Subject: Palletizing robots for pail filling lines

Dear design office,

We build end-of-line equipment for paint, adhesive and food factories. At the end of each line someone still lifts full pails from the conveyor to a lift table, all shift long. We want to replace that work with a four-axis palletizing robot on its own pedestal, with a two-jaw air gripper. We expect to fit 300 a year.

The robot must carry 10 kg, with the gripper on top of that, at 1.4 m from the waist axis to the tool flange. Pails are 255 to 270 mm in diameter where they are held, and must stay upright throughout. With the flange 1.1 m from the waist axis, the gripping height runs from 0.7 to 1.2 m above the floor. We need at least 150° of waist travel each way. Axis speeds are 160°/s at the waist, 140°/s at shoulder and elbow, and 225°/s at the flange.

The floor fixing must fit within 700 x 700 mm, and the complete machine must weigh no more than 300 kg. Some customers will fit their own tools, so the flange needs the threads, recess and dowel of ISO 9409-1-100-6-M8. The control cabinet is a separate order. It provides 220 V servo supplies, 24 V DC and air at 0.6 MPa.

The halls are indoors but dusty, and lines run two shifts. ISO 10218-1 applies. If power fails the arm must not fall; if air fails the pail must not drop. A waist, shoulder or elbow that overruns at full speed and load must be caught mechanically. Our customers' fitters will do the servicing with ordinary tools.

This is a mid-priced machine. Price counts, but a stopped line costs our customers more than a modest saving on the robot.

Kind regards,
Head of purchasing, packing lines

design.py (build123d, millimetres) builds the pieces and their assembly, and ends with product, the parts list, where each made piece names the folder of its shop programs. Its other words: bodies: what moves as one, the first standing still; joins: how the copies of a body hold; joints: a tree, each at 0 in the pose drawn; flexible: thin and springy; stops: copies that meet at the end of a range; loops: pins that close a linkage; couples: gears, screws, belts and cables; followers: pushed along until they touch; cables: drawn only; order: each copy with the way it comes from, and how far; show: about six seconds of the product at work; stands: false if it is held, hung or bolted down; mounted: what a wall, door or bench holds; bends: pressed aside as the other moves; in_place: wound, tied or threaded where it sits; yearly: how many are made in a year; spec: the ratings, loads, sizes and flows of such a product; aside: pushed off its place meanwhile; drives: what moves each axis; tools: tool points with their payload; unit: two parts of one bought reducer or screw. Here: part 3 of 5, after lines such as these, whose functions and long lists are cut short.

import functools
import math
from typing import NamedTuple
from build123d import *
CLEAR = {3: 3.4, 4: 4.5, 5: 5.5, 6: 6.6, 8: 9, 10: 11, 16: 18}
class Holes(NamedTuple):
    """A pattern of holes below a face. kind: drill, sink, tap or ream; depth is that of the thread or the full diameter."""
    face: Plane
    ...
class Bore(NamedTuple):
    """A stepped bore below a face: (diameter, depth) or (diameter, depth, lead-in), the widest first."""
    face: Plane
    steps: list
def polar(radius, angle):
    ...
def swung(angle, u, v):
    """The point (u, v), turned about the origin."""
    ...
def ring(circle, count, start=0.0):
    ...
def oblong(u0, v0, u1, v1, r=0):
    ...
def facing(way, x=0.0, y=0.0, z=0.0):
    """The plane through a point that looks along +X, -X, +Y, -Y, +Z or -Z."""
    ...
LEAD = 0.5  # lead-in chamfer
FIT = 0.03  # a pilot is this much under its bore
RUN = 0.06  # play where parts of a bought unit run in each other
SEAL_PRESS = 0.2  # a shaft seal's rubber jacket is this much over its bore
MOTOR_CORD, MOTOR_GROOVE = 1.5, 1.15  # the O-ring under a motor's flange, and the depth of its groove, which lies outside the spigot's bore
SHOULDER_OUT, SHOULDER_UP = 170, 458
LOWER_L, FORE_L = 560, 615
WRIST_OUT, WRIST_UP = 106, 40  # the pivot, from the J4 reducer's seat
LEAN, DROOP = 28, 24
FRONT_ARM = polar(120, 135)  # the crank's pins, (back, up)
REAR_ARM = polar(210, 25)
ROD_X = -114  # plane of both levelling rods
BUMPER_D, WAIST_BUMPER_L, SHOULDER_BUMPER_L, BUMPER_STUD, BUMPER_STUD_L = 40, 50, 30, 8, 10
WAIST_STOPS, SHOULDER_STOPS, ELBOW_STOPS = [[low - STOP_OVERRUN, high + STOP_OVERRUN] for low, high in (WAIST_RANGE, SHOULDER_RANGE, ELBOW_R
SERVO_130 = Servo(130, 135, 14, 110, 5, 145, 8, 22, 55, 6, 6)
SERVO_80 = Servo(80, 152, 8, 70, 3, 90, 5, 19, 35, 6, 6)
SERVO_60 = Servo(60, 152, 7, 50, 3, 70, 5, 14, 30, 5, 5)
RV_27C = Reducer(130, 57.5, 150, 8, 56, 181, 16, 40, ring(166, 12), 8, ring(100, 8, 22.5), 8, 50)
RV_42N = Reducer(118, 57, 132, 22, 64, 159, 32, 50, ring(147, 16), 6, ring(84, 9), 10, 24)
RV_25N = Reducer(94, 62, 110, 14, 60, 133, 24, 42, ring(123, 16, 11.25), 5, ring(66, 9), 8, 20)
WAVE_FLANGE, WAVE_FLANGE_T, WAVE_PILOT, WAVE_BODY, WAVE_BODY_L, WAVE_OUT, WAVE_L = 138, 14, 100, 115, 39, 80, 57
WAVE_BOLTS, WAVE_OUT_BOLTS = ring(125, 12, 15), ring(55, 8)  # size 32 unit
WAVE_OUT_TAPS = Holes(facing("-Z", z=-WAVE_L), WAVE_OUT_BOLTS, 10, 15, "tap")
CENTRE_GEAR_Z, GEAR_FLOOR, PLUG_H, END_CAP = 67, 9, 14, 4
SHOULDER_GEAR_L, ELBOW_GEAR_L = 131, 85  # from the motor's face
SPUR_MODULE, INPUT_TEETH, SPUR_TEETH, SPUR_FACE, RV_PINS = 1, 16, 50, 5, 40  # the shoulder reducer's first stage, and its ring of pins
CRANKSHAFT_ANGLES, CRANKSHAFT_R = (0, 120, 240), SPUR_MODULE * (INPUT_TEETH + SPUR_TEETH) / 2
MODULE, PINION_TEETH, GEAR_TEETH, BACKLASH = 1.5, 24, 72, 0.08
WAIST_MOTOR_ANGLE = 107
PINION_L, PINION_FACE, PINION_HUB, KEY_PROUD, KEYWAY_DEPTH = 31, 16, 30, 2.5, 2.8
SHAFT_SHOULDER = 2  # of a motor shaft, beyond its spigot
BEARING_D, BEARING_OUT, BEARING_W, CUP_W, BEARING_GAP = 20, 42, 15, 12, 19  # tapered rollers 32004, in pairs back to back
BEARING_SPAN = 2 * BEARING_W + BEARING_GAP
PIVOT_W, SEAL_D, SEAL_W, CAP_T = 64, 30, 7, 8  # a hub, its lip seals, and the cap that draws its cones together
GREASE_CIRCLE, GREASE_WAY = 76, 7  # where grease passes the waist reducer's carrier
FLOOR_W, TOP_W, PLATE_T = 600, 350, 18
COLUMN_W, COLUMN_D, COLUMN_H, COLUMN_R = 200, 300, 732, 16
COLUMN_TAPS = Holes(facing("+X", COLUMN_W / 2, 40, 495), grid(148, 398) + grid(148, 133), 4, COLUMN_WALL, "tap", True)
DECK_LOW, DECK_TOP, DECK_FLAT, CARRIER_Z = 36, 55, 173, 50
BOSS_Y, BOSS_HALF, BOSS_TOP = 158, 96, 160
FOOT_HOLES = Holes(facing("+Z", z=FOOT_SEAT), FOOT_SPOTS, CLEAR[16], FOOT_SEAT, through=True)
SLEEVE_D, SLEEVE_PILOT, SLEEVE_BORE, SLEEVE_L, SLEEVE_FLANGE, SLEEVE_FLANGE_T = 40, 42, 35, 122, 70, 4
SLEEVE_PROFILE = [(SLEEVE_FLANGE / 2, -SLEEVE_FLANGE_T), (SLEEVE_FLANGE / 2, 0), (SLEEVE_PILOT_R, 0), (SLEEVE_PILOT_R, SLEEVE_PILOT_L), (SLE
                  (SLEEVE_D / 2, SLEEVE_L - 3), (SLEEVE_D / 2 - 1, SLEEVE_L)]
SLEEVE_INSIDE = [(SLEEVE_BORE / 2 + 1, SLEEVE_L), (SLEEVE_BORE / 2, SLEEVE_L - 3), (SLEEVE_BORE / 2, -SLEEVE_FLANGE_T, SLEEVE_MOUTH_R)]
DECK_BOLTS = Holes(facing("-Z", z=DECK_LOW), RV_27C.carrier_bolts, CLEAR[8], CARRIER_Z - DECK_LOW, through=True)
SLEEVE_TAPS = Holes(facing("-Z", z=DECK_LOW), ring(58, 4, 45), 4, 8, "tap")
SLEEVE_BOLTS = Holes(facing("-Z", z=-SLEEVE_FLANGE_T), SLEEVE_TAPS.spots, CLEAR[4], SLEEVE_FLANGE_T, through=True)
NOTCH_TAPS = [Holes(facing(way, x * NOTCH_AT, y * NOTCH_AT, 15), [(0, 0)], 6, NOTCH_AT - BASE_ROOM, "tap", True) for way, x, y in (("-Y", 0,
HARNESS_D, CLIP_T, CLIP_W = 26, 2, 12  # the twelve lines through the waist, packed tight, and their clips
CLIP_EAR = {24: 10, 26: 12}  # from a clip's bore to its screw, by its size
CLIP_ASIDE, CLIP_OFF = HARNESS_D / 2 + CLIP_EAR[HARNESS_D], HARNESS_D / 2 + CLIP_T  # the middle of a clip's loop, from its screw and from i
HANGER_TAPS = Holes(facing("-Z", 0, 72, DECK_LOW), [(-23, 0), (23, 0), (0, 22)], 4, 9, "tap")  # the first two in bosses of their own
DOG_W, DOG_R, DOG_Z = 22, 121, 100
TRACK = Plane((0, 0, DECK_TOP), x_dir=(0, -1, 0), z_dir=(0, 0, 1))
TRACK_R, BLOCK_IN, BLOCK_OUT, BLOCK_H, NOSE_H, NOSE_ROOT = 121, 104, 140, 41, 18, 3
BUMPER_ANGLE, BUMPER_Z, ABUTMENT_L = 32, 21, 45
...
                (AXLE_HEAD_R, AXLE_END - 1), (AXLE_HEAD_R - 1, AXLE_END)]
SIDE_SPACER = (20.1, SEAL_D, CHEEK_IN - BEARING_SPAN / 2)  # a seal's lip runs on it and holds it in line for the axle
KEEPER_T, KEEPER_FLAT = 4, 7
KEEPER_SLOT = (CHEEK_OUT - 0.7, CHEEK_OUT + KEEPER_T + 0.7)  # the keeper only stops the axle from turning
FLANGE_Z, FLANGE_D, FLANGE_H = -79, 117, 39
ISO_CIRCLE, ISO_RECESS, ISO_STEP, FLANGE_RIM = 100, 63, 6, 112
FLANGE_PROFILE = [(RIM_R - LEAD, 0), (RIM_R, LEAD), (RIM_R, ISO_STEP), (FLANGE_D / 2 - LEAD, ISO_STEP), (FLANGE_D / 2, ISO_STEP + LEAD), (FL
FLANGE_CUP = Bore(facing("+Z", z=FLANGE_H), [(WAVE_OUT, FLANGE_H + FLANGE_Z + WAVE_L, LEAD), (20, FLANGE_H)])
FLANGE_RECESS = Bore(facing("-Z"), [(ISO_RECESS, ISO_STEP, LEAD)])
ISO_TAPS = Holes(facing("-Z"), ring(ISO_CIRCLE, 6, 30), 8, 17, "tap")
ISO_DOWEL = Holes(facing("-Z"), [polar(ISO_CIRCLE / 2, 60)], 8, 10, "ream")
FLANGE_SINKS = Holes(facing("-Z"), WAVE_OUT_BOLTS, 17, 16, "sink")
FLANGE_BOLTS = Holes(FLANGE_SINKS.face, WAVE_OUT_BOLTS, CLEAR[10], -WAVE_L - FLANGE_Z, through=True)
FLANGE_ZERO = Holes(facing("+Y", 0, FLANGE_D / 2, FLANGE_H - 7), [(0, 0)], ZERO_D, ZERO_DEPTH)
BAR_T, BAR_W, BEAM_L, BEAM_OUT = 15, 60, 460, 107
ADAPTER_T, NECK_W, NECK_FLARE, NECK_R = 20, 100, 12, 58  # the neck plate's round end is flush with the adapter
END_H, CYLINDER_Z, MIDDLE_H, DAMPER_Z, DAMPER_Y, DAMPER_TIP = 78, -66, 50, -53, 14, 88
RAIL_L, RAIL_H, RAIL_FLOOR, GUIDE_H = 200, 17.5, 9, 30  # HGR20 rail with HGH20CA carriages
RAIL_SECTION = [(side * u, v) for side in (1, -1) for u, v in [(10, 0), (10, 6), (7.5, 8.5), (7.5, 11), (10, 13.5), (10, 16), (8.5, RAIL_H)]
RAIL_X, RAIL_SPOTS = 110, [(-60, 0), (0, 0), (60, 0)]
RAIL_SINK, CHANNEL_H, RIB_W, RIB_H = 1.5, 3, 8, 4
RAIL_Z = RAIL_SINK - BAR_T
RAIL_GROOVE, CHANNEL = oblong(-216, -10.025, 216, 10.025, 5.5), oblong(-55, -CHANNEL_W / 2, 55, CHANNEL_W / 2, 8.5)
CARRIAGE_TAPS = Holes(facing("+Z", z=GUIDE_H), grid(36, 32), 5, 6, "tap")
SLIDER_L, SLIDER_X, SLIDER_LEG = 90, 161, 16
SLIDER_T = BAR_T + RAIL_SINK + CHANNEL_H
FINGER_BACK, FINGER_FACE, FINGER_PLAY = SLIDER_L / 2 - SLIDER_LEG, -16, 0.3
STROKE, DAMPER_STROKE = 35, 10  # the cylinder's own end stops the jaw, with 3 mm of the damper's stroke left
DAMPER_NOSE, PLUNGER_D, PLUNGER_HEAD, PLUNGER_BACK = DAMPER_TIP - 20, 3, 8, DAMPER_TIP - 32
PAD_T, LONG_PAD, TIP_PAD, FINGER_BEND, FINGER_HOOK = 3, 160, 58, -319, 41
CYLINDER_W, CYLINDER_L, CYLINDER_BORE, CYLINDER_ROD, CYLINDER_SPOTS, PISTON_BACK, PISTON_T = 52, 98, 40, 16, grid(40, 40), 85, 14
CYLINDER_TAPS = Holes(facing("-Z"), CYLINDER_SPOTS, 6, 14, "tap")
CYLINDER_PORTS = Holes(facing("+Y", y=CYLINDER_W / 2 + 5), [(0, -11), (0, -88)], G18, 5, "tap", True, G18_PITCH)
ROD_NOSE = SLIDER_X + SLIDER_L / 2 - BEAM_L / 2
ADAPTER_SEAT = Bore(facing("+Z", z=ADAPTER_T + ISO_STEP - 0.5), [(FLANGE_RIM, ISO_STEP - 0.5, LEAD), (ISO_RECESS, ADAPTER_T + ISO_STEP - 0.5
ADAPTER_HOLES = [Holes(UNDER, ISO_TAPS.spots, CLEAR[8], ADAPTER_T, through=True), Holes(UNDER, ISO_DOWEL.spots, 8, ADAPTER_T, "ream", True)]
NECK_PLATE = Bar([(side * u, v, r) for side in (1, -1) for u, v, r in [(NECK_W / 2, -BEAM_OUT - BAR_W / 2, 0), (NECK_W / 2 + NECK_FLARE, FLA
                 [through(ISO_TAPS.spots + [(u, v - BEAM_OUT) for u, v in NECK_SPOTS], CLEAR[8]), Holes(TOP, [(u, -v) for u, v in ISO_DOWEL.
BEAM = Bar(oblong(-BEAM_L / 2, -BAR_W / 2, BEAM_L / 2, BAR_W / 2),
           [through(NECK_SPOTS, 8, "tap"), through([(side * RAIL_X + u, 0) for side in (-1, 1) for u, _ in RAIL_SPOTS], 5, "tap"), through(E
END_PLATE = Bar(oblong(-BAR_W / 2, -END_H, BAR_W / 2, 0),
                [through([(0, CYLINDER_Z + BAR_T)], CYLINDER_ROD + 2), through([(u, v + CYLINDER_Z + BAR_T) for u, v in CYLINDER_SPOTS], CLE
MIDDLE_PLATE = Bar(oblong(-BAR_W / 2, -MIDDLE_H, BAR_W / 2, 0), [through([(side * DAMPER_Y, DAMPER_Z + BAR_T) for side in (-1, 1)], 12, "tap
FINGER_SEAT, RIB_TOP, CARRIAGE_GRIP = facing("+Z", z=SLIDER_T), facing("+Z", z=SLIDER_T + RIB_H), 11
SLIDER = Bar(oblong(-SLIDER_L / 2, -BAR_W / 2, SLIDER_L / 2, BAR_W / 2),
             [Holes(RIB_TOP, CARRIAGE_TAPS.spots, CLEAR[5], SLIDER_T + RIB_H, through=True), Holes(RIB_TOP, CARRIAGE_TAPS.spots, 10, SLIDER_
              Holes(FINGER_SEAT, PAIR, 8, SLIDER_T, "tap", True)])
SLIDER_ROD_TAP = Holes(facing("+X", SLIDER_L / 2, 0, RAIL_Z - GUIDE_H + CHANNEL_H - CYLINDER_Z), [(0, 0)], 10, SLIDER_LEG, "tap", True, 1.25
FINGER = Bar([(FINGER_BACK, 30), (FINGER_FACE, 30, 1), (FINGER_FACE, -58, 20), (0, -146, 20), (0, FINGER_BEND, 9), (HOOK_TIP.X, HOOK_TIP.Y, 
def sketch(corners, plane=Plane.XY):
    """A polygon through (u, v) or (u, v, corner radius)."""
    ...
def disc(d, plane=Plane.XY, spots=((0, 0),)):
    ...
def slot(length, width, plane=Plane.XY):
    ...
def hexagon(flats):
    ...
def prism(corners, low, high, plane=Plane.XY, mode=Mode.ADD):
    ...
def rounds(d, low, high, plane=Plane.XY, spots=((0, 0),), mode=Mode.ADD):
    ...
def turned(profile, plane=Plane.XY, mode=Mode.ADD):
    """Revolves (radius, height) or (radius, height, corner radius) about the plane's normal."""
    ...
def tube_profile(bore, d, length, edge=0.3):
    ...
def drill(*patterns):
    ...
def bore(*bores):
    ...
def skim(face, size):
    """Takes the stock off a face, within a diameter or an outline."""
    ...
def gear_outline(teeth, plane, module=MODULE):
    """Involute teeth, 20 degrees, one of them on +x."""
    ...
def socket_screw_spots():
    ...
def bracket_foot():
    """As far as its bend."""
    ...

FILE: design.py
def bracket_upright():
    """From its bend up, with the arm that reaches over the bush."""
    root, low, under = BUSH_FLANGE / 2 + STRAP_PLAY, STRAP_R + STRAP_T, BRACKET_H - BRACKET_ARM
    return [(root, low), (BRACKET_END, low), (BRACKET_END, BRACKET_H, 3), (BRACKET_TIP, BRACKET_H, 3), (BRACKET_TIP, under, 3), (root, under, 3)]


def make_clip_bracket():
    """Holds the harness on the waist's axis and turns it with the turret."""
    root, outer = BUSH_FLANGE / 2 + STRAP_PLAY, STRAP_R + STRAP_T
    with BuildPart() as bracket:
        extrude(bracket_foot(), STRAP_T)
        revolve(sketch(oblong(root, CLIP_OFF, BRACKET_END, CLIP_OFF + STRAP_T), Plane.XY.offset(outer)), Axis((0, CLIP_OFF - STRAP_R, outer), (-1, 0, 0)), 90)
        prism(bracket_upright(), -CLIP_OFF - STRAP_T, -CLIP_OFF, Plane.XZ)
        rounds(CLEAR[4], 0, STRAP_T, spots=BRACKET_TAPS.spots, mode=Mode.SUBTRACT)
        drill(UPPER_CLIP_TAP)
    return bracket.part


# ---------------------------------------------------------------- turned pieces

def make_cable_sleeve():
    """The waist's centre tube: with an O-ring under its flange and a lip seal on its top, it parts the grease from the harness."""
    with BuildPart() as sleeve:
        turned(SLEEVE_PROFILE + SLEEVE_INSIDE)
        drill(SLEEVE_BOLTS)
    return sleeve.part


def make_cable_bush():
    """Backs the waist seal and leads the harness into the sleeve; its flat clears the motor."""
    with BuildPart() as bush:
        turned(BUSH_OUTSIDE + BUSH_INSIDE)
        prism(oblong(-BUSH_FLANGE, BUSH_FLAT, BUSH_FLANGE, BUSH_FLANGE), 0, BUSH_FLANGE_T, mode=Mode.SUBTRACT)
        drill(BUSH_BOLTS)
    return bush.part


def make_waist_pinion():
    """Teeth from z = 0, hub toward the motor."""
    with BuildPart() as pinion:
        extrude(gear_outline(PINION_TEETH, Plane.XY), PINION_FACE, dir=(0, 0, 1))
        rounds(PINION_HUB, PINION_FACE, PINION_L)
        bore(Bore(facing("+Z", z=PINION_L), [(SERVO_80.shaft, PINION_L, LEAD)]))
        keyway(SERVO_80, 0, PINION_L)
    return pinion.part


def make_crank_stub():
    """The crank's pivot, from its flange outward."""
    with BuildPart() as stub:
        turned([(0, 0), *STUB_PROFILE, (0, STUB_L)])
        drill(STUB_BOLTS, STUB_TAP)
    return stub.part


def make_wrist_axle():
    with BuildPart() as axle:
        turned([(0, AXLE_TIP), *AXLE_PROFILE, (0, AXLE_END)])
        drill(AXLE_TAP)
        prism(oblong(-15, -15, 15, -KEEPER_FLAT), *KEEPER_SLOT, mode=Mode.SUBTRACT)
    return axle.part


def make_rod_pin():
    with BuildPart() as pin:
        turned([(0, 0), *PIN_PROFILE, (0, PIN_L)])
        drill(*PIN_TAPS)
    return pin.part


def rod_end_profile(half):
    """From the bar to the tip of an M16 end, with the thread's relief."""
    shoulder = half - ROD_THREAD
    return [(ROD_D / 2, shoulder - 1), (ROD_D / 2 - 1, shoulder), (6.5, shoulder), (6.5, shoulder + 4), (8, shoulder + 4), (8, half - 1.5), (6.5, half)]


def rod_flats(half):
    return [facing(way, side * ROD_FLATS / 2, 0, half - ROD_FLAT_AT) for way, side in (("+X", 1), ("-X", -1))]


def make_front_rod(half=ROD_HALF):
    """A turnbuckle: its -z end has a left-hand thread, so that turning it sets the flange level."""
    end = rod_end_profile(half)
    with BuildPart() as rod:
        turned([(0, -half), *[(r, -z) for r, z in end[::-1]], *end, (0, half)])
        for flat in rod_flats(half):
            skim(flat, oblong(-ROD_D, -ROD_FLAT_L / 2, ROD_D, ROD_FLAT_L / 2))
    return rod.part


def make_rear_rod():
    return make_front_rod(REAR_ROD_HALF)


def make_spacer(sizes, edge=0.3):
    with BuildPart() as spacer:
        turned(tube_profile(*sizes, edge))
    return spacer.part


def make_pin_spacer():
    return make_spacer(PIN_SPACER_SIZES)


def make_inner_spacer():
    return make_spacer(INNER_SPACER)


def make_pivot_cap():
    hole, r = PIVOT_CAP[0] / 2, SEAL_D / 2
    with BuildPart() as cap:
        turned([(hole, 0), (r - LEAD, 0), (r, LEAD), (r, CAP_T - LEAD), (r - LEAD, CAP_T), (hole, CAP_T)])
    return cap.part


def make_side_spacer():
    return make_spacer(SIDE_SPACER, LEAD)


def make_tool_flange():
    with BuildPart() as flange:
        turned([(0, 0), *FLANGE_PROFILE, (0, FLANGE_H)])
        bore(FLANGE_CUP, FLANGE_RECESS)
        drill(ISO_TAPS, ISO_DOWEL, FLANGE_SINKS, FLANGE_BOLTS, FLANGE_ZERO)
    return flange.part


# ---------------------------------------------------------------- waist stop

def block_outline():
    """Its ends stand square to the buffers."""
    with BuildSketch() as outline:
        add(sketch([swung(side * BUMPER_ANGLE, u, -side * WAIST_BUMPER_L / 2) for side in (-1, 1) for u in (BLOCK_OUT + 20, BLOCK_IN - 20)[::side]]))
        Circle(BLOCK_OUT, mode=Mode.INTERSECT)
        Circle(BLOCK_IN, mode=Mode.SUBTRACT)
        fillet(outline.vertices(), 1)
    return outline.sketch


def nose_flanks():
    """Where the dog lies at each end of the waist's range: level planes at the nose's root, with x along a flank and y away from it."""
    angle = 180 - WAIST_STOPS[1]
    return [Plane((*swung(side * angle, TRACK_R, -side * DOG_W / 2), BLOCK_H), x_dir=polar(side, side * angle), z_dir=(0, 0, 1)) for side in (-1, 1)]


def make_stop_block():
    """Of quenched and tempered bar."""
    with BuildPart() as block:
        extrude(block_outline(), BLOCK_H + NOSE_H, dir=(0, 0, 1))
        for flank in nose_flanks():
            prism(oblong(0, 0, 60, 2 * NOSE_H, NOSE_ROOT), -40, 40, Plane(flank.origin, x_dir=flank.y_dir, z_dir=flank.x_dir), Mode.SUBTRACT)
        drill(SOLE_SINKS, SOLE_TAPS, *BLOCK_TAPS)
    return block.part


# ---------------------------------------------------------------- gripper

def make_adapter():
    r, top = FLANGE_D / 2, ADAPTER_T + ISO_STEP - 0.5
    with BuildPart() as adapter:
        turned([(0, 0), (r - LEAD, 0), (r, LEAD), (r, top - LEAD), (r - LEAD, top), (0, top)])
        bore(ADAPTER_SEAT)
        drill(*ADAPTER_HOLES)
    return adapter.part


def make_bar(bar):
    with BuildPart() as plate:
        prism(bar.outline, 0, BAR_T)
        drill(*bar.holes)
    return plate.part


def make_neck_plate():
    return make_bar(NECK_PLATE)


def make_beam():
    with BuildPart() as beam:
        add(make_bar(BEAM))
        prism(RAIL_GROOVE, 0, RAIL_SINK, mode=Mode.SUBTRACT)
    return beam.part


def make_end_plate():
    return make_bar(END_PLATE)


def make_middle_plate():
    return make_bar(MIDDLE_PLATE)


def make_finger():
    return make_bar(FINGER)


def make_slider():
    """The carriage's channel opens on z = 0; the finger lies between the rib and the leg, which takes the piston rod."""
    rib = FINGER_FACE - FINGER_PLAY
    with BuildPart() as slider:
        prism(SLIDER.outline, 0, SLIDER_T)
        prism(oblong(FINGER_BACK, -BAR_W / 2, SLIDER_L / 2, BAR_W / 2), 0, BAR_T, FINGER_SEAT)
        prism(oblong(rib - RIB_W, -BAR_W / 2, rib, BAR_W / 2), 0, RIB_H, FINGER_SEAT)
        prism(CHANNEL, 0, CHANNEL_H, mode=Mode.SUBTRACT)
        drill(*SLIDER.holes, SLIDER_ROD_TAP)
    return slider.part


def make_long_pad(length=LONG_PAD):
    with BuildPart() as pad:
        prism(oblong(0, 0.5, length, BAR_T - 0.5, 1), 0, PAD_T)
    return pad.part


def make_tip_pad():
    return make_long_pad(TIP_PAD)


# ---------------------------------------------------------------- bought drives

def key_span(servo):
    return 3 - servo.shaft_l, -servo.spigot_h - SHAFT_SHOULDER - 3


def keyway(servo, low, high, plane=Plane.XY):
    prism(oblong(0, -servo.key / 2, servo.shaft / 2 + KEYWAY_DEPTH, servo.key / 2), low, high, plane, Mode.SUBTRACT)


def servo_inside(servo):
    """Stator bore, rotor, journal and bearing diameters, and where stator, brake, rear bearing and encoder begin."""
    stations = (20, 94, 124, 138) if servo is SERVO_130 else (16, 84, 112, 126)
    return round(servo.frame * 0.85), round(servo.frame * 0.5), servo.shaft + 4, servo.shaft + 22, *stations


def servo_plugs(servo):
    """Power and encoder plug: how far each stands from the flange, on the +y side."""
    return (50, 105) if servo is SERVO_130 else (78, 138)


def servo_section(servo, inset=0.0):
    """The body's square with its corners fluted, so that a key reaches the screws."""
    side = servo.frame - 2 * inset
    with BuildSketch() as section:
        Rectangle(side, side)
        with PolarLocations(servo.circle / 2 + 30 * math.sqrt(2), 4, 45, rotate=False):
            RectangleRounded(62 + 1.8 * servo.screw, 62 + 1.8 * servo.screw, 0.9 * servo.screw, mode=Mode.SUBTRACT)
        chamfer([v for v in section.vertices() if max(abs(v.X), abs(v.Y)) > side / 2 - 0.01], servo.frame / 25)
    return section.sketch


def make_servo_housing(servo):
    half = servo.frame / 2
    bore_d, _, journal, bearing, stator, _, rear, encoder = servo_inside(servo)
    top = Plane.XZ.offset(-half)
    with BuildPart() as housing:
        prism(oblong(-half, -half, half, half, 8 if servo.frame > 60 else 4), 0, servo.flange)
        turned([(0, 0), (servo.spigot / 2 - FIT / 2, 0), (servo.spigot / 2 - FIT / 2, LEAD - servo.spigot_h), (servo.spigot / 2 - LEAD, -servo.spigot_h), (0, -servo.spigot_h)])
        extrude(servo_section(servo, 1), servo.length - END_CAP)
        for low, high in ((0, stator), (stator + 1, rear - 31), (rear - 30, rear - 8), (rear - 7, servo.length - END_CAP)):
            extrude(servo_section(servo).moved(Pos(0, 0, low)), high - low)
        if servo is SERVO_130:
            prism(oblong(-half, -half, half, half), rear - 8, servo.length, mode=Mode.SUBTRACT)
            turned([(0, rear - 8), (44, rear - 8), (42, 141), (39, 141), (39, 149, 4), (0, 149)])  # encoder cap
            for angle in (0, 90, 180, 270):
                for y in (-35, -26, -17, 17, 26, 35):  # cooling grooves
                    prism(oblong(half - 4, y - 2.5, half, y + 2.5), stator + 1, rear - 31, Plane.XY.rotated((0, 0, angle)), Mode.SUBTRACT)
            rounds(5, rear - 6, 141, spots=ring(88, 24), mode=Mode.SUBTRACT)
            rounds(8, rear - 8, rear - 4, spots=ring(108, 4, 45))  # tie screws
            power, signal = servo_plugs(servo)
            prism(oblong(-21, power - 21, 21, power + 21, 4), -26, 5, top)
            turned([(0, 0), (17, 0), (17, 17), (14, 17), (14, 22), (16.5, 22), (16.5, 40), (13, 42), (13, 64, 10), (0, 64)], facing("+Y", 0, half + 26, power))
            for low in (23, 28, 33):  # rings of the plug
                rounds(36, low, low + 3, facing("+Y", 0, half + 26, power))
            rounds(3, 2, 15, facing("+Y", 0, half + 26, power), ring(35, 18), Mode.SUBTRACT)  # flutes of its coupling nut
            turned([(0, 0), (12, 0), (12, 22), (15, 22), (15, 46, 3), (0, 46)], facing("+X", 0, half + 77, power))
            prism(hexagon(32), 28, 42, facing("+X", 0, half + 77, power))
            turned([(0, 0), (10, 0), (10, 10, 2), (0, 10)], facing("+Y", 0, half, signal))
        else:
            loft([sketch(oblong(-side, -side, side, side), Plane.XY.offset(z)) for side, z in ((0.64 * half, servo.length - END_CAP), (0.4 * half, servo.length))])  # faceted end cap
            for angle in (0, 90, 180, 270):
                for y in (-0.45 * half, 0.45 * half):  # lengthwise grooves
                    prism([(half, y - 2), (half - 1.5, y), (half, y + 2)], stator + 1, rear - 8, Plane.XY.rotated((0, 0, angle)), Mode.SUBTRACT)
            for at, size in zip(servo_plugs(servo), (14, 10)):
                prism(oblong(-size, at - size, size, at + size, 2), -PLUG_H, 1, top)
        rounds(CLEAR[servo.screw], 0, servo.flange, spots=ring(servo.circle, 4, 45), mode=Mode.SUBTRACT)
        turned([(0, -10), (journal / 2 + 0.3, -10), (journal / 2 + 0.3, 2), (bearing / 2, 2), (bearing / 2, stator), (bore_d / 2, stator), (bore_d / 2, rear - 12), (bearing / 2, rear - 12),
                (bearing / 2, rear + 10), (journal / 2 + 1, rear + 10), (journal / 2 + 1, encoder), (20, encoder), (20, encoder + 9), (0, encoder + 9)], mode=Mode.SUBTRACT)
    return housing.part


def make_ring(bore_d, d, low, high):
    with BuildPart() as plain:
        turned(oblong(bore_d / 2, low, d / 2, high))
    return plain.part


def make_servo_stator(servo):
    bore_d, rotor, _, _, stator, brake, _, _ = servo_inside(servo)
    return make_ring(rotor + 1, bore_d, stator, brake - 4)


def make_servo_brake(servo):
    bore_d, _, journal, _, _, brake, rear, _ = servo_inside(servo)
    return make_ring(journal + 1, bore_d, brake, rear - 12)


def make_servo_encoder(servo):
    encoder = servo_inside(servo)[-1]
    return make_ring(9, 40, encoder, encoder + 9)


def make_servo_bearing(servo):
    _, _, journal, bearing, *_ = servo_inside(servo)
    return make_ring(journal + RUN, bearing, 0, 10)


def make_servo_rotor(servo):
    _, rotor, journal, _, stator, brake, rear, encoder = servo_inside(servo)
    r, j, tip, shoulder = servo.shaft / 2 - 0.005, journal / 2, -servo.shaft_l, -servo.spigot_h - SHAFT_SHOULDER
    with BuildPart() as shaft:
        turned([(0, tip), (r - LEAD, tip), (r, tip + LEAD), (r, shoulder), (j, shoulder), (j, rear + 10), (4, rear + 10), (4, encoder + 8), (0, encoder + 8)])
        rounds(journal + 6, 12 + RUN, stator + 6)
        rounds(rotor, stator + 6, brake - 10)  # magnets
        rounds(rotor, brake - 3, brake - 0.2)  # brake disc
        prism(oblong(0, -servo.key / 2, servo.shaft / 2 + KEY_PROUD, servo.key / 2), *key_span(servo))
        drill(shaft_tap(servo))
    return shaft.part


def shaft_tap(servo):
    return Holes(facing("-Z", z=-servo.shaft_l), [(0, 0)], servo.end_screw, 16, "tap")


def carrier_taps(rv):
    return Holes(facing("-Z"), [(u, -v) for u, v in rv.carrier_bolts], rv.carrier_screw, 2 * rv.carrier_screw + 2, "tap")


def main_bearings(rv):
    return [Pos(0, 0, rv.case_from + 2), Pos(0, 0, rv.length - 14)]


def make_reducer_case(rv):
    r, inner, flange = rv.case / 2 - FIT / 2, rv.carrier / 2 + 1, rv.flange / 2
    with BuildPart() as case:
        turned([(inner, rv.case_from), (r, rv.case_from), (r, rv.flange_from), (flange, rv.flange_from), (flange, rv.flange_to), (r, rv.flange_to), (r, rv.case_to - 1), (r - 1, rv.case_to), (inner, rv.case_to)])
        turned(oblong(inner - 4, rv.case_from + 12, inner, rv.length - 14))  # ring of pins
        turned(oblong(rv.case / 2 - 1.6, rv.flange_to + 4.6, r, rv.flange_to + 7.4), mode=Mode.SUBTRACT)  # O-ring groove
        rounds(CLEAR[rv.case_screw], rv.flange_from, rv.flange_to, spots=rv.case_bolts, mode=Mode.SUBTRACT)
    return case.part


def make_reducer_bearing(rv):
    return make_ring(rv.carrier - 14 + RUN, rv.carrier + 2, 0, 10)


def crankshaft_profile(play=0.0):
    """Below the carrier's rear face; the eccentrics and the cycloid discs are left off."""
    journal, collar = 7 + play, 10 + play
    return [(0, 1), (journal, 1), (journal, play - 10), (collar, play - 10), (collar, -24 - play), (0, -24 - play)]


def make_reducer_carrier(rv):
    r, race = rv.carrier / 2 - FIT / 2, rv.carrier / 2 - 7
    low, high = rv.case_from + 2 - RUN, rv.length - 4 + RUN
    with BuildPart() as carrier:
        turned([(rv.bore / 2, 0), (r - LEAD, 0), (r, LEAD), (r, low), (race, low), (race, high), (r, high), (r, rv.length), (rv.bore / 2, rv.length)])
        if rv is RV_25N:
            rounds(34, rv.length - 14, rv.length, mode=Mode.SUBTRACT)
        if rv is RV_42N:
            for angle in CRANKSHAFT_ANGLES:
                turned(crankshaft_profile(RUN / 2), facing("+Z", *polar(CRANKSHAFT_R, angle), rv.length), Mode.SUBTRACT)
        if rv is RV_27C:
            turned(oblong(21.5, 0, rv.bore / 2, 35))
            # Grease runs in from the top, round the cycloid stage between the main bearings, and out through the output face
            for start, level, end in ((0, rv.length - 18, rv.length), (90, rv.case_from + 16, 0)):
                rounds(GREASE_WAY, *sorted((level, end)), spots=ring(GREASE_CIRCLE, 2, start), mode=Mode.SUBTRACT)
                for outward in ring(2, 2, start):
                    rounds(GREASE_WAY - 1, GREASE_CIRCLE / 2 - 2, r, Plane((0, 0, level), z_dir=outward), mode=Mode.SUBTRACT)
        drill(carrier_taps(rv))
    return carrier.part

def make_centre_gear():
    with BuildPart() as gear:
        rounds(RV_27C.bore - RUN, 35 + RUN, CENTRE_GEAR_Z)
        extrude(gear_outline(GEAR_TEETH, Plane.XY.offset(CENTRE_GEAR_Z)), PINION_FACE - 2, dir=(0, 0, 1))
        turned([(0, CENTRE_GEAR_Z), (27, CENTRE_GEAR_Z), (27, 85), (25.005, 85), (25.005, 92 - LEAD), (25 - LEAD, 92), (0, 92)])  # journal 50 k5
        rounds(43, 0, 110, mode=Mode.SUBTRACT)
    return gear.part


def shaft_socket(servo):
    """The keyed bore that takes a motor's shaft, and the hole for its axial screw."""
    top = -servo.spigot_h - SHAFT_SHOULDER - 0.5
    bore(Bore(facing("+Z", z=top), [(servo.shaft, servo.shaft_l + top, LEAD), (CLEAR[servo.end_screw], 200)]))
    keyway(servo, -servo.shaft_l, top)


def input_shank(servo, rv, sleeve, reach):
    """An input gear's sleeve and shank, in its motor's coordinates."""
    top, floor = -servo.spigot_h - SHAFT_SHOULDER - 0.5, -servo.shaft_l - GEAR_FLOOR
    turned([(0, top), (sleeve / 2, top), (sleeve / 2, floor + 2), (sleeve / 2 - 1, floor), ((rv.bore - RUN) / 2, floor), ((rv.bore - RUN) / 2, 1 - reach), (rv.bore / 2 - 1, -reach), (0, -reach)])


def make_shoulder_input_gear():
    with BuildPart() as gear:
        input_shank(SERVO_130, RV_42N, 35, SHOULDER_GEAR_L - 2 * SPUR_FACE)
        extrude(gear_outline(INPUT_TEETH, Plane.XY.offset(-SHOULDER_GEAR_L), SPUR_MODULE), 2 * SPUR_FACE, dir=(0, 0, 1))
        shaft_socket(SERVO_130)
    return gear.part


def make_elbow_input_gear():
    """Its teeth and the spur gears that they drive are left off."""
    with BuildPart() as gear:
        input_shank(SERVO_80, RV_25N, 30, ELBOW_GEAR_L)
        shaft_socket(SERVO_80)
        rounds(11, -ELBOW_GEAR_L, -SERVO_80.shaft_l - GEAR_FLOOR, mode=Mode.SUBTRACT)
    return gear.part


def make_spur_gear():
    """One of the shoulder reducer's three, on its crankshaft."""
    with BuildPart() as gear:
        turned(crankshaft_profile())
        extrude(gear_outline(SPUR_TEETH, Plane.XY.offset(0.5), SPUR_MODULE), SPUR_FACE, dir=(0, 0, 1))
    return gear.part


def make_wave_housing():
    with BuildPart() as housing:
        turned([(41, 5), (WAVE_PILOT / 2 - LEAD, 5), ((WAVE_PILOT - FIT) / 2, 5 - LEAD), ((WAVE_PILOT - FIT) / 2, 0), (WAVE_FLANGE / 2, 0), (WAVE_FLANGE / 2, -WAVE_FLANGE_T), (WAVE_BODY / 2 - 0.5, -WAVE_FLANGE_T),
                (WAVE_BODY / 2 - 0.5, -WAVE_BODY_L), (46, -WAVE_BODY_L), (46, -37), (52, -37), (52, -25), (43, -25), (43, -16), (41, -16)])
        turned(oblong(52.7, -1.5, 55.5, 0), mode=Mode.SUBTRACT)  # O-ring groove
        rounds(CLEAR[6], -WAVE_FLANGE_T, 0, spots=WAVE_BOLTS, mode=Mode.SUBTRACT)
    return housing.part


def make_wave_bearing():
    return make_ring(76 + RUN, 104, -37, -25)


def make_flexspline():
    r = (WAVE_OUT - FIT) / 2
    with BuildPart() as cup:
        turned([(0, -WAVE_L), (r - LEAD, -WAVE_L), (r, LEAD - WAVE_L), (r, -37 - RUN), (38, -37 - RUN), (38, RUN - 25), (40.9, RUN - 25), (40.9, 0), (39.5, 0), (39.5, -23), (0, -23)])
        drill(WAVE_OUT_TAPS)
    return cup.part


def make_wave_generator():
    top, floor = -SERVO_60.spigot_h - SHAFT_SHOULDER - 0.5, -SERVO_60.shaft_l - GEAR_FLOOR
    cam = 39.5 - RUN / 2
    with BuildPart() as generator:
        turned([(0, top), (13, top), (13, -WRIST_MOTOR_Z - 1), (cam, -WRIST_MOTOR_Z - 1), (cam, -WRIST_MOTOR_Z - 13), (cam - 1, -WRIST_MOTOR_Z - 14), (8, -WRIST_MOTOR_Z - 14), (8, floor), (0, floor)])
        shaft_socket(SERVO_60)
    return generator.part


# ---------------------------------------------------------------- other bought parts

def make_screw(name):
    """ISO 4762 cap, ISO 7380 button, ISO 4017 hexagon or ISO 4026 set screw, by its name."""
    standard, size = name.split()
    d, length = map(int, size[1:].split("x"))
    with BuildPart() as screw:
        turned([(0, -length), (d / 2 - 0.5, -length), (d / 2, 0.5 - length), (d / 2, 0), (0, 0)])
        if standard == "ISO4017":
            add(make_nut(0, 24, 10))
        elif standard == "ISO4026":
            prism(hexagon(d / 2), -3, 0, mode=Mode.SUBTRACT)
        elif standard == "ISO4762":
            head, key = {3: (5.5, 2.5), 4: (7, 3), 5: (8.5, 4), 6: (10, 5), 8: (13, 6), 10: (16, 8)}[d]
            turned([(0, 0), (head / 2, 0), (head / 2, 0.9 * d), (0.45 * head, d), (0, d)])
            prism(hexagon(key), 0.45 * d, d, mode=Mode.SUBTRACT)
        else:
            head, key = {4: (7.6, 2.5), 6: (10.5, 4), 8: (14, 5)}[d]
            turned([(0, 0), (head / 2, 0), (head / 2, 0.08 * d), (0.45 * head, 0.22 * d), (0.22 * head, 0.55 * d), (0, 0.55 * d)])
            prism(hexagon(key), 0.2 * d, d, mode=Mode.SUBTRACT)
    return screw.part


def make_anchor_bolt():
    """Only what stands above the floor is drawn and weighed; the sleeve and 110 mm of shank in the concrete are left off."""
    return make_screw(f"ISO4017 M16x{PLATE_T + 3}")


def make_guide_screw():
    """ISO 7379, from the end of its shoulder."""
    with BuildPart() as screw:
        turned([(0, -SOLE_THREAD_L), (SOLE_THREAD / 2 - 1, -SOLE_THREAD_L), (SOLE_THREAD / 2, 1 - SOLE_THREAD_L), (SOLE_THREAD / 2, 0), (0, 0)])
        rounds(SOLE_SHANK - FIT, 0, SOLE_SHANK_L)
        turned([(0, SOLE_SHANK_L), (12, SOLE_SHANK_L), (12, SOLE_SHANK_L + 11, 1), (0, SOLE_SHANK_L + 11)])
        prism(hexagon(8), SOLE_SHANK_L + 5, SOLE_SHANK_L + 11, mode=Mode.SUBTRACT)
    return screw.part


def make_bumper(length, d=BUMPER_D):
    """A polyurethane buffer, bonded to a steel disc with a stud."""
    with BuildPart() as bumper:
        turned([(0, 0), (d / 2, 0), (d / 2, length, 2), (0, length)])
        rounds(BUMPER_STUD, -BUMPER_STUD_L, 0)
    return bumper.part


def make_limit_switch():
    """Lies on z = 0, its screws on the y axis, its plunger toward -x."""
    axis = facing("+X", z=LIMIT_T / 2)
    with BuildPart() as switch:
        prism(LIMIT_BODY, 0, LIMIT_T)
        rounds(12, -11, 0, axis)
        rounds(8 + RUN, -11, 0, axis, mode=Mode.SUBTRACT)
        rounds(10 + RUN, 0, 3 + LIMIT_STROKE, axis, mode=Mode.SUBTRACT)
        rounds(CLEAR[4], 0, LIMIT_T, spots=LIMIT_TAPS.spots, mode=Mode.SUBTRACT)
    return switch.part


def make_limit_plunger():
    """With its roller in one."""
    axis, roller = facing("+X", z=LIMIT_T / 2), ROLLER_AT - LIMIT_AT
    with BuildPart() as plunger:
        rounds(10, 0, 3, axis)
        rounds(8, roller + 1, 0, axis)
        rounds(ROLLER_D, LIMIT_T / 2 - 2.5, LIMIT_T / 2 + 2.5, spots=[(roller, 0)])
    return plunger.part


def make_nut(d, flats, high):
    corner = flats * 0.58
    with BuildPart() as nut:
        prism(hexagon(flats), 0, high)
        turned([(d / 2, 0), (flats / 2 - 0.1, 0), (corner, flats / 16), (corner, high - flats / 16), (flats / 2 - 0.1, high), (d / 2, high)], mode=Mode.INTERSECT)
    return nut.part


def make_clinch_nut():
    with BuildPart() as nut:
        turned([(2, -0.9), (CLINCH_D / 2, -0.9), (CLINCH_D / 2, 0), (3.95, 0), (3.95, 2), (2, 2)])
    return nut.part


def clip_loop(d):
    return facing("+Y", -d / 2 - CLIP_EAR[d], 0, d / 2 + CLIP_T)


def make_harness_clip(d):
    """A P-clip: its ear on z = 0, its loop along y."""
    loop, half = clip_loop(d), CLIP_W / 2
    with BuildPart() as clip:
        prism(oblong(loop.origin.X, -half, 5, half, 2), 0, CLIP_T)
        rounds(d + 2, -half, half, loop)
        rounds(d, -half, half, loop, mode=Mode.SUBTRACT)
        rounds(CLEAR[4], 0, CLIP_T, mode=Mode.SUBTRACT)
    return clip.part


def make_dowel(d, length):
    with BuildPart() as dowel:
        rounds(d, 0, length)
        chamfer(dowel.edges().filter_by(GeomType.CIRCLE), d / 10)
    return dowel.part


def make_o_ring(bore_d, cord=2):
    with BuildPart() as o_ring:
        Torus((bore_d + cord) / 2, cord / 2)
    return o_ring.part


def motor_ring(seat):
    """The bore of the O-ring that lies against this groove's outer wall."""
    return round(seat.outer - 2 * MOTOR_CORD)


def make_lip_seal(shaft, d, wide):
    r, jacket = shaft / 2, (d + SEAL_PRESS) / 2
    with BuildPart() as seal:
        turned([(r + 1, 0), (jacket, 0), (jacket, wide), (d / 2 - 1.5, wide), (d / 2 - 1.5, 1.5), (r + 2.5, 1.5), (r + 2, wide - 1), (r, wide - 1), (r, wide - 3)])
    return seal.part


def make_bearing_cup():
    """Its back on z = 0."""
    with BuildPart() as cup:
        turned([(16.5, 0), (BEARING_OUT / 2, 0), (BEARING_OUT / 2, CUP_W), (19.5, CUP_W)])
    return cup.part


def make_bearing_cone():
    """With its rollers and their cage as one ring."""
    with BuildPart() as cone:
        turned([(BEARING_D / 2, 0), (16.5 - RUN / 2, 0), (19.5 - RUN / 2, CUP_W), (16, CUP_W + 1), (16, BEARING_W), (BEARING_D / 2, BEARING_W)])
    return cone.part


def make_rod_end():
    """ISO 12240-4, series K, size 16: the pin along z, the shank along +x."""
    with BuildPart() as end:
        turned([(0, -7.5), (21, -7.5, 2), (21, 7.5, 2), (0, 7.5)])
        turned([(0, 16), (7, 16), (11, 24), (11, ROD_END_L - 10), (13.5, ROD_END_L - 8), (13.5, ROD_END_L), (0, ROD_END_L)], Plane.YZ)
        prism(oblong(-25, -25, ROD_END_L, 25), -11.1, 11.1, mode=Mode.INTERSECT)  # spanner flats
        Sphere(14.3 + RUN / 2, mode=Mode.SUBTRACT)
        drill(ROD_END_TAP)
    return end.part


def make_rod_end_ball():
    with BuildPart() as ball:
        Sphere(14.3)
        turned(oblong(PIN_D / 2, -BALL_W / 2, 20, BALL_W / 2), mode=Mode.INTERSECT)
    return ball.part


def gland_flange():
    half = GLAND_W / 2
    prism(oblong(-half, -half, half, half, 5), 0, GLAND_T)
    rounds(CLEAR[4], 0, GLAND_T, spots=GLAND_SCREWS, mode=Mode.SUBTRACT)


def make_gland_plate():
    with BuildPart() as plate:
        gland_flange()
        drill(GLAND_TAP)
    return plate.part


def make_conduit_gland():
    with BuildPart() as gland:
        turned(oblong(CONDUIT_D / 2 + 2, GLAND_T - GLAND_STUD, GLAND_TAP.d / 2, GLAND_T))
        prism(hexagon(36), GLAND_T, 22)
        turned([(0, 22), (17.5, 22), (17.5, GLAND_L, 4), (0, GLAND_L)])
        rounds(CONDUIT_D, 0, GLAND_L, mode=Mode.SUBTRACT)
    return gland.part


def make_conduit_elbow():
    """Turns the conduit toward -x."""
    with BuildPart() as elbow:
        gland_flange()
        for d, mode in ((CONDUIT_D + 6, Mode.ADD), (CONDUIT_D + 0.5, Mode.SUBTRACT)):
            revolve(disc(d), Axis((-ELBOW_R, 0, 0), (0, -1, 0)), 90, mode=mode)
            rounds(d, 0, 12, facing("-X", -ELBOW_R, 0, ELBOW_R), mode=mode)
    return elbow.part


def make_grommet(hole, way_d, sheet, lip=3):
    r = hole / 2
    with BuildPart() as grommet:
        turned([(way_d / 2, -GASKET_T), (r + lip, -GASKET_T), (r + lip, 0), (r, 0), (r, sheet), (r + 4, sheet), (r + 3, sheet + 4, 2), (way_d / 2, sheet + 4)])
    return grommet.part


def make_socket():
    """Bulkhead housing of size 10B with its insert and its latch pins."""
    with BuildPart() as socket:
        prism(oblong(-46.5, -21.5, 46.5, 21.5, 4), 0, SOCKET_T)
        prism(oblong(-36.5, -21.5, 36.5, 21.5, 4), SOCKET_T, 28)
        prism(oblong(-33, -18, 33, 18, 2), 16, 28, mode=Mode.SUBTRACT)
        prism(oblong(-32, -17, 32, 17, 3), -SOCKET_BACK, 0)
        rounds(CLEAR[4], 0, SOCKET_T, spots=SOCKET_SCREWS, mode=Mode.SUBTRACT)
        rounds(6, -23.5, 23.5, Plane.XZ, [(-20, 18), (20, 18)])
    return socket.part


def make_air_inlet():
    with BuildPart() as union:
        prism(hexagon(19), 0, 6)
        rounds(AIR_INLET_D, -16, 16)
        rounds(6, -16, 16, mode=Mode.SUBTRACT)
        drill(INLET_PORT)
    return union.part


def make_regulator():
    """In line and preset."""
    with BuildPart() as regulator:
        rounds(G18, -5, 0)
        prism(hexagon(17), 0, REGULATOR_L)
        turned([(0, 9), (15, 9, 3), (15, REGULATOR_L - 9, 3), (0, REGULATOR_L - 9)])
        rounds(5, -5, REGULATOR_L, mode=Mode.SUBTRACT)
        drill(REGULATOR_PORT)
    return regulator.part


def make_check_valve():
    """Keeps the jaws shut when the supply fails."""
    with BuildPart() as valve:
        rounds(G18, -5, 0)
        prism(hexagon(14), 0, 12)
        rounds(13.5, 12, CHECK_L)
        rounds(5, -5, CHECK_L, mode=Mode.SUBTRACT)
    return valve.part


def make_box_drain():
    """A slot under its head leads water from the floor to the filter, which closes its lower end."""
    with BuildPart() as plug:
        prism(hexagon(22), 0, 3)
        rounds(BOX_DRAIN_D, -14, 0)
        rounds(8, -10, 1.5, mode=Mode.SUBTRACT)
        prism(oblong(-13, -1.5, 13, 1.5), 0, 1.5, mode=Mode.SUBTRACT)
    return plug.part


def make_valve():
    """A 5/2 valve on its side: spool along x, coil toward +x, outlets toward -y."""
    with BuildPart() as valve:
        prism(oblong(-36, -VALVE_W / 2, 32, VALVE_W / 2, 2), 0, VALVE_T)
        rounds(CLEAR[4], 0, VALVE_T, spots=VALVE_TAPS.spots, mode=Mode.SUBTRACT)
        drill(VALVE_OUTLETS, VALVE_INLET, VALVE_EXHAUSTS)
    return valve.part


def make_silencer():
    """A flat one of sintered bronze."""
    with BuildPart() as silencer:
        rounds(G18, -5, 0)
        prism(hexagon(12), 0, 3)
        turned([(0, 3), (5, 3), (5, 4.5, 1), (0, 4.5)])
        rounds(6, -5, 3, mode=Mode.SUBTRACT)
    return silencer.part


def make_valve_coil():
    with BuildPart() as coil:
        prism(oblong(32, -15, 64, 15, 3), 0.5, VALVE_T - 0.5)
        prism(oblong(38, 15, 60, 34, 3), 1, VALVE_T - 1)
        rounds(14, 64, 70, Plane.YZ, [(0, VALVE_T / 2)])
    return coil.part


def make_air_elbow(needle=False):
    """A push-in elbow, G1/8 to 8 mm tube, its mouth toward +x."""
    mouth = facing("+X", z=FITTING_H)
    with BuildPart() as elbow:
        rounds(G18, -5, 0)
        prism(hexagon(12), 0, 4)
        turned([(0, 4), (7, 4), (7, FITTING_H + 8, 2), (0, FITTING_H + 8)])
        turned([(0, 0), (6.5, 0), (6.5, FITTING_L - 3), (5, FITTING_L - 3), (5, FITTING_L - 1.5), (7, FITTING_L - 1.5), (7, FITTING_L), (0, FITTING_L)], mouth)
        if needle:
            turned([(0, 18), (4, 18), (4, 25), (1.5, 25), (1.5, 32), (3.5, 32), (3.5, 37), (0, 37)])
        rounds(5, -5, FITTING_H + 3, mode=Mode.SUBTRACT)
        rounds(4.5, 0, FITTING_L, mouth, mode=Mode.SUBTRACT)
    return elbow.part


def make_speed_controller():
    return make_air_elbow(needle=True)


def make_air_wye():
    """A push-in Y union: the inlet at z = 0, two outlets below."""
    outlets = [(-WYE_PITCH / 2, 0), (WYE_PITCH / 2, 0)]
    with BuildPart() as wye:
        rounds(14.5, -WYE_L / 2, 0)
        extrude(slot(WYE_PITCH + 15, 15, Plane.XY.offset(-WYE_L / 2 - 4)), 8)
        rounds(13.5, -WYE_L, -WYE_L / 2, spots=outlets)
        rounds(8, -WYE_L / 2, 0, mode=Mode.SUBTRACT)
        extrude(slot(WYE_PITCH + 9, 9, Plane.XY.offset(-WYE_L / 2 - 2.5)), 5, mode=Mode.SUBTRACT)
        rounds(8, -WYE_L, -WYE_L / 2, spots=outlets, mode=Mode.SUBTRACT)
    return wye.part


def make_tie(inside, head, tail):
    """A cable tie drawn tight round an outline, with its head at a point on it and its tail standing out."""
    with BuildPart() as tie:
        with BuildSketch():
            add(inside)
            offset(amount=TIE_T)
            with Locations(head):
                Rectangle(8, 8)
                Rectangle(TIE_T, tail, align=(Align.CENTER, Align.MIN))
            add(inside, mode=Mode.SUBTRACT)
        extrude(amount=TIE_W / 2, both=True)
    return tie.part


def make_bundle_tie():
    return make_tie(disc(BUNDLE_D), (0, BUNDLE_D / 2), 10)


def make_forearm_tie():
    """Round the forearm and the tool cable's conduit."""
    top, bottom = 67.4, -29.9
    return make_tie(sketch([(-FORE_HALF, bottom), (FORE_HALF, bottom), (48, 51, 6), (FORE_HALF, top), (-FORE_HALF, top)]), (FORE_HALF - 5, top), 8)


def make_beam_tie():
    """Round the beam and the right cylinder's tubes, under the rail."""
    half, low = BAR_W / 2, RAIL_Z - RAIL_H
    return make_tie(sketch([(-half, 0), (-half, -BAR_T), (-10, low), (10, low), (half, -BAR_T), (half, 0), (12, 12, 4), (-8, 12, 4)]), (0, 12), 22)


def make_rail():
    with BuildPart() as rail:
        prism(RAIL_SECTION, -RAIL_L / 2, RAIL_L / 2, Plane.YZ)
        rounds(6, 0, RAIL_H, spots=RAIL_SPOTS, mode=Mode.SUBTRACT)
        rounds(9.5, RAIL_FLOOR, RAIL_H, spots=RAIL_SPOTS, mode=Mode.SUBTRACT)
    return rail.part


def make_carriage():
    with BuildPart() as carriage:
        prism(oblong(-25.25, -22, 25.25, 22), 4.6, GUIDE_H)
        prism(oblong(-38.75, -21.5, 38.75, 21.5, 1), 5, GUIDE_H - 0.5)
        for flank in (facing("+Y", 0, 22, 17), facing("-Y", 0, -22, 17)):
            for v in (-6, 6):  # relief grooves
                prism(oblong(-25.25, v - 0.5, 25.25, v + 0.5), -0.4, 0, flank, Mode.SUBTRACT)
            for u in (-36, 36):  # seams of the wipers
                prism(oblong(u - 0.25, -13, u + 0.25, 13), -1.2, 0, flank, Mode.SUBTRACT)
            rounds(3.5, -3, 0, flank.shift_origin(flank.origin + (0, 0, 6)), [(-31, 0), (31, 0)], Mode.SUBTRACT)  # side grease ports of the end caps
        prism([(u + math.copysign(RUN / 2, u), v + 0.3 * (v == RAIL_H)) for u, v in RAIL_SECTION], -40, 40, Plane.YZ, Mode.SUBTRACT)
        drill(CARRIAGE_TAPS)
    return carriage.part


def make_cylinder():
    """A compact cylinder: its front on z = 0, its ports toward +y."""
    half = CYLINDER_W / 2
    with BuildPart() as barrel:
        prism(oblong(-half, -half, half, half, 5), 0, CYLINDER_L)
        prism([(-13, half), (13, half), (9, half + 5), (-9, half + 5)], 0, CYLINDER_L)
        for angle in (0, 180, 270):
            for v in (-8, 8):  # switch slots
                prism(oblong(half - 4, v - 2, half, v + 2), 0, CYLINDER_L, Plane.XY.rotated((0, 0, angle)), Mode.SUBTRACT)
        rounds(CYLINDER_BORE, PISTON_BACK - PISTON_T - STROKE, PISTON_BACK, mode=Mode.SUBTRACT)
        rounds(CYLINDER_BORE - 6, 8, CYLINDER_L - 7, mode=Mode.SUBTRACT)
        rounds(CYLINDER_ROD + RUN, 0, 8, mode=Mode.SUBTRACT)
        rounds(CYLINDER_BORE + 1, CYLINDER_L - 2, CYLINDER_L, mode=Mode.SUBTRACT)
        turned(oblong(CYLINDER_BORE / 2 - 4, CYLINDER_L - 2, CYLINDER_BORE / 2 - 1, CYLINDER_L - 0.5))  # the end cap's retaining ring
        rounds(8, CYLINDER_L - 6, CYLINDER_L, spots=CYLINDER_SPOTS, mode=Mode.SUBTRACT)
        rounds(3, -16, 0, CYLINDER_PORTS.face, CYLINDER_PORTS.spots, Mode.SUBTRACT)
        drill(CYLINDER_TAPS, CYLINDER_PORTS)
    return barrel.part


def make_piston():
    r = (CYLINDER_BORE - RUN) / 2
    with BuildPart() as piston:
        turned([(0, ROD_NOSE - 12), (5, ROD_NOSE - 12), (5, ROD_NOSE), (CYLINDER_ROD / 2, ROD_NOSE), (CYLINDER_ROD / 2, PISTON_BACK - PISTON_T), (r, PISTON_BACK - PISTON_T), (r, PISTON_BACK), (0, PISTON_BACK)])
    return piston.part


def make_reed_switch():
    half = CYLINDER_W / 2
    with BuildPart() as switch:
        prism(oblong(6, -half - 1, 10, 4 - half), 38, 62)
    return switch.part


def make_damper():
    with BuildPart() as damper:
        rounds(12, -22, DAMPER_NOSE)
        rounds(PLUNGER_HEAD + RUN, PLUNGER_BACK - DAMPER_STROKE, PLUNGER_BACK + 4, mode=Mode.SUBTRACT)
        rounds(PLUNGER_D + RUN, PLUNGER_BACK, DAMPER_NOSE, mode=Mode.SUBTRACT)
    return damper.part


def make_damper_plunger():
    with BuildPart() as plunger:
        rounds(PLUNGER_HEAD, PLUNGER_BACK, PLUNGER_BACK + 4)
        rounds(PLUNGER_D, PLUNGER_BACK, DAMPER_TIP - 9)
        turned([(0, DAMPER_TIP - 9), (5, DAMPER_TIP - 9), (5, DAMPER_TIP, 1), (0, DAMPER_TIP)])
    return plunger.part


# ---------------------------------------------------------------- places, as posed

def side_frame(point, angle=0.0, x=0.0):
    """A frame on an axis that runs along the product's x, through (y, z)."""
    return Plane.YZ.location * Pos(point.X, point.Y, x) * Rot(0, 0, angle)


def up(z):
    return Pos(0, 0, z)


def spin(angle):
    return Rot(0, 0, angle)


FLIP = Rot(180, 0, 0)
BASE = up(2 * PLATE_T + COLUMN_H)
COLUMN_SIDE = up(PLATE_T) * COLUMN_TAPS.face.location
TURRET = BASE * up(TURRET_Z)
SHOULDER = Vector(-SHOULDER_OUT, BASE.position.Z + SHOULDER_UP)
ELBOW = SHOULDER + Vector(polar(LOWER_L, 90 - LEAN))
PIVOT = ELBOW - Vector(polar(FORE_L, DROOP))
LOWER, FORE, CRANK, POST = side_frame(SHOULDER, 90 - LEAN), side_frame(ELBOW, DROOP), side_frame(ELBOW), side_frame(SHOULDER)
WRIST = Pos(0, PIVOT.X - WRIST_OUT, PIVOT.Y - WRIST_UP)
FLANGE = WRIST * up(FLANGE_Z)
NECK = FLANGE * up(-ADAPTER_T - BAR_T)
GRIPPER = NECK * Pos(0, -BEAM_OUT)

BOX = BASE * Pos(0, BOSS_Y, BOX_Z)
BOX_FLOOR = BOX * up(-BOX_H / 2)
PANEL = BOX * facing("+Y", y=BOX_L).location
BOX_TOP = BOX * up(BOX_RIM)
SOCKETS = [PANEL * Pos(*at) * spin(90) for at in SOCKETS_AT]
REGULATOR = PANEL * INLET_PORT.face.location
CHECK_VALVE = REGULATOR * REGULATOR_PORT.face.location
HARNESS_CLIP, TURRET_CLIP = BOX_FLOOR * Pos(*HARNESS_SCREW, SHEET) * spin(180), TURRET * TURRET_CLIP_TAP.face.location
CLIP_BRACKET = TURRET * up(WELL_Z)
DECK_CLIPS, AXIS_CLIPS = [BASE * seat for seat in DECK_CLIP_TAPS.seats()], [BASE * LOWER_CLIP_TAP.face.location, CLIP_BRACKET * UPPER_CLIP_TAP.face.location]
BOARD = BOX_FLOOR * Pos(*BOARD_AT, STANDOFF_L)
WAIST_RV = BASE * up(CARRIER_Z)
WAIST_MOTOR = TURRET * WELL_SEAT.face.location * spin(180)
WAIST_ROTOR = WAIST_MOTOR * spin(WAIST_MOTOR_ANGLE + 180 / PINION_TEETH)
PINION = WAIST_ROTOR * up(-SERVO_80.spigot_h - SHAFT_SHOULDER - PINION_L)
GEAR_BEARING = TURRET * up(POT_Z + WAIST_SEAT.steps[1][1])
SHOULDER_CARRIER, SHOULDER_CASE = POST * up(CARRIER_X) * FLIP, LOWER * up(CARRIER_X) * FLIP
SHOULDER_MOTOR = POST * up(MOTOR_X)
CRANKSHAFTS = [SHOULDER_CARRIER * spin(angle) * Pos(CRANKSHAFT_R, 0, RV_42N.length) * spin(180 + (180 + angle * INPUT_TEETH) / SPUR_TEETH) for angle in CRANKSHAFT_ANGLES]
ELBOW_CARRIER, ELBOW_CASE = LOWER * TOP_BOLTS.face.location, FORE * up(ELBOW_X)
ELBOW_MOTOR = FORE * up(ELBOW_MOTOR_X) * spin(90)
WRIST_MOTOR = WRIST * up(WRIST_MOTOR_Z) * spin(-45)
STUB = LOWER * Pos(LOWER_L, 0, STUB_X) * FLIP
AXLE = WRIST * AXLE_HOLE.face.location
BEARING_PAIRS = [STUB * up(STUB_SHOULDER + BEARING_SPAN / 2), side_frame(PIVOT)]
PIVOT_SIDES = [pair * turn for pair in BEARING_PAIRS for turn in (FLIP, Pos())]  # from a pair's middle outward
STOP_BLOCK, LIMIT = BASE * TRACK.location, FORE * LIMIT_TAPS.face.location
ELBOW_BUFFERS = [FORE * FRONT_LUG_TAP.face.location, LOWER * ELBOW_DOG_TAP.face.location]
ROD_ENDS = [side_frame(SHOULDER + Vector(REAR_ARM), 90 - LEAN, ROD_X), side_frame(ELBOW + Vector(REAR_ARM), 270 - LEAN, ROD_X) * FLIP,
            side_frame(ELBOW + Vector(FRONT_ARM), 180 + DROOP, ROD_X) * FLIP, side_frame(PIVOT + Vector(FRONT_ARM), DROOP, ROD_X)]
PIN_BODIES = ["turret", "crank", "crank", "wrist"]
PIN_WASHERS = [end * side for side in (up(BOSS_OFF + BOSS_T - PIN_SINK), FLIP * up(BALL_W / 2)) for end in ROD_ENDS]
ALONG = Plane.YZ.location
OUTLET = FORE * FORE_OUTLET.location
GLANDS = [LOWER * LOWER_OUTLET.location, FORE * FORE_INLET.location, OUTLET * up(SHEET)]
INLET = LOWER * LOWER_INLET.location
COVERS = [LOWER * LOWER_COVER.location, FORE * FORE_COVER.location]
DUCT = TURRET * DUCT_MOUTH.location
LID_GROMMET = TURRET * LID_WAY.seats(GASKET_T)[0]
VALVES = [FORE * VALVE_FACE.location * up(k * VALVE_T) for k in (0, 1)]
OUTLETS = [valve * seat * spin(angle) for valve, angles in zip(VALVES, ((135, 20), (40, 40))) for seat, angle in zip(VALVE_OUTLETS.seats(), angles)]
FEEDS = [valve * VALVE_INLET.seats()[0] * spin(angle) for valve, angle in zip(VALVES, (-135, -70))]
WYE = Pos(100, PIVOT.X + 14, PIVOT.Y - 6)
BUNDLE_TIES = [WRIST * Plane(at, x_dir=(1, 0, 0), z_dir=heading).location for at, heading in (((14, 36, 214), (0, -1, 0)), ((24, -66, 76), (0, -0.3, -1)))]
SIDES = [GRIPPER, GRIPPER * spin(180)]
JAWS = ["right jaw", "left jaw"]
END_PLATES = [side * Pos(BEAM_L / 2 - BAR_T, 0, -BAR_T) * ALONG for side in SIDES]
CYLINDERS = [side * Pos(BEAM_L / 2, 0, CYLINDER_Z) * ALONG for side in SIDES]
THROTTLES = [cylinder * seat * spin(angle) for cylinder, angles in zip(CYLINDERS, ((-70, 20), (180, 120))) for seat, angle in zip(CYLINDER_PORTS.seats(), angles)]
SWITCHES = [cylinder * spin(angle) for cylinder, angle in zip(CYLINDERS, (90, -90))]
RAILS = [side * Pos(RAIL_X, 0, RAIL_Z) * FLIP for side in SIDES]
CARRIAGES = [side * Pos(SLIDER_X, 0, RAIL_Z) * FLIP for side in SIDES]
SLIDERS = [carriage * up(GUIDE_H - CHANNEL_H) for carriage in CARRIAGES]
FINGERS = [GRIPPER * Pos(SLIDER_X, 0, -GUIDE_H - 3 * BAR_T), GRIPPER * Pos(-SLIDER_X, 0, -GUIDE_H - 2 * BAR_T) * Rot(0, 180, 0)]
DAMPERS = [side * Pos(0, DAMPER_Y, DAMPER_Z) * ALONG for side in SIDES]


def pad_place(angle, start):
    return Pos(0, FINGER_BEND) * spin(angle) * Plane.XZ.location * Pos(start, 0)


def on(body, frame, holes, lift=0.0):
    return [(body, frame * seat) for seat in holes.seats(lift)]


def at_spots(body, frame, spots, lift=0.0):
    return [(body, frame * Pos(u, v, lift)) for u, v in spots]

def box_sides(spots):
    return [("base", BOX * facing(way, side * BOX_W / 2, y, z).location) for way, side in (("+X", 1), ("-X", -1)) for y, z in spots]


def servo_bearings(servo, *motors):
    return [motor * up(z) for motor in motors for z in (2, servo_inside(servo)[-2])]


# Each set of screws: its standard, and the body and place of each. Cap screws are of class 12.9.
# All but the earth screw go in with thread locker, which also seals the grease plugs and the gear screws.
SCREWS = {
    "Foot bolt": ("ISO4017 M16x65", on("base", BASE, FOOT_HOLES, 3)),
    "Column screw": ("ISO7380 M4x10", on("base", up(PLATE_T), COLUMN_TAPS, GASKET_T + SHEET)),
    "Notch screw": ("ISO4762 M6x8", [on("base", BASE, taps)[0] for taps in NOTCH_TAPS]),
    "Deck screw": ("ISO4762 M8x30", on("base", BASE, DECK_BOLTS)),
    "Sleeve screw": ("ISO7380 M4x10", on("base", BASE, SLEEVE_TAPS, SLEEVE_FLANGE_T)),
    "Box flange screw": ("ISO4762 M5x10", on("base", BASE, BOX_TAPS, SHEET)),
    "Earth screw": ("ISO4762 M5x10", on("base", BASE, EARTH_TAP, SHEET + 1)),
    "Harness screw": ("ISO7380 M4x8", [("base", HARNESS_CLIP * up(CLIP_T))]),
    "Turret clip screw": ("ISO7380 M4x8", on("turret", TURRET, TURRET_CLIP_TAP, CLIP_T)),
    "Deck clip screw": ("ISO7380 M4x8", on("base", BASE, DECK_CLIP_TAPS, CLIP_T)),
    "Axis clip screw": ("ISO7380 M4x8", [(body, clip * up(CLIP_T)) for body, clip in zip(("base", "turret"), AXIS_CLIPS)]),
    "Hanger screw": ("ISO4762 M4x12", on("base", BASE, HANGER_TAPS, STRAP_T)),
    "Bracket screw": ("ISO4762 M4x12", on("turret", TURRET, BRACKET_TAPS, STRAP_T)),
    "Bush screw": ("ISO7380 M4x10", on("turret", TURRET, BUSH_TAPS, BUSH_FLANGE_T)),
    "Box side screw": ("ISO7380 M4x8", box_sides(BOX_SIDE_SCREWS)),
    "Box floor screw": ("ISO7380 M4x8", box_sides(BOX_LID_SCREWS[:1]) + at_spots("base", PANEL, BOX_REAR_SCREWS)),
    "Box bridge screw": ("ISO7380 M4x8", box_sides(BOX_LID_SCREWS[1:])),
    "Box lid screw": ("ISO7380 M4x10", at_spots("base", BOX_TOP, BOX_TOP_SCREWS, GASKET_T + SHEET)),
    "Socket screw": ("ISO4762 M4x10", at_spots("base", PANEL, socket_screw_spots(), SOCKET_T)),
    "Board screw": ("ISO4762 M3x6", at_spots("base", BOARD, BOARD_HOLES, BOARD_T)),
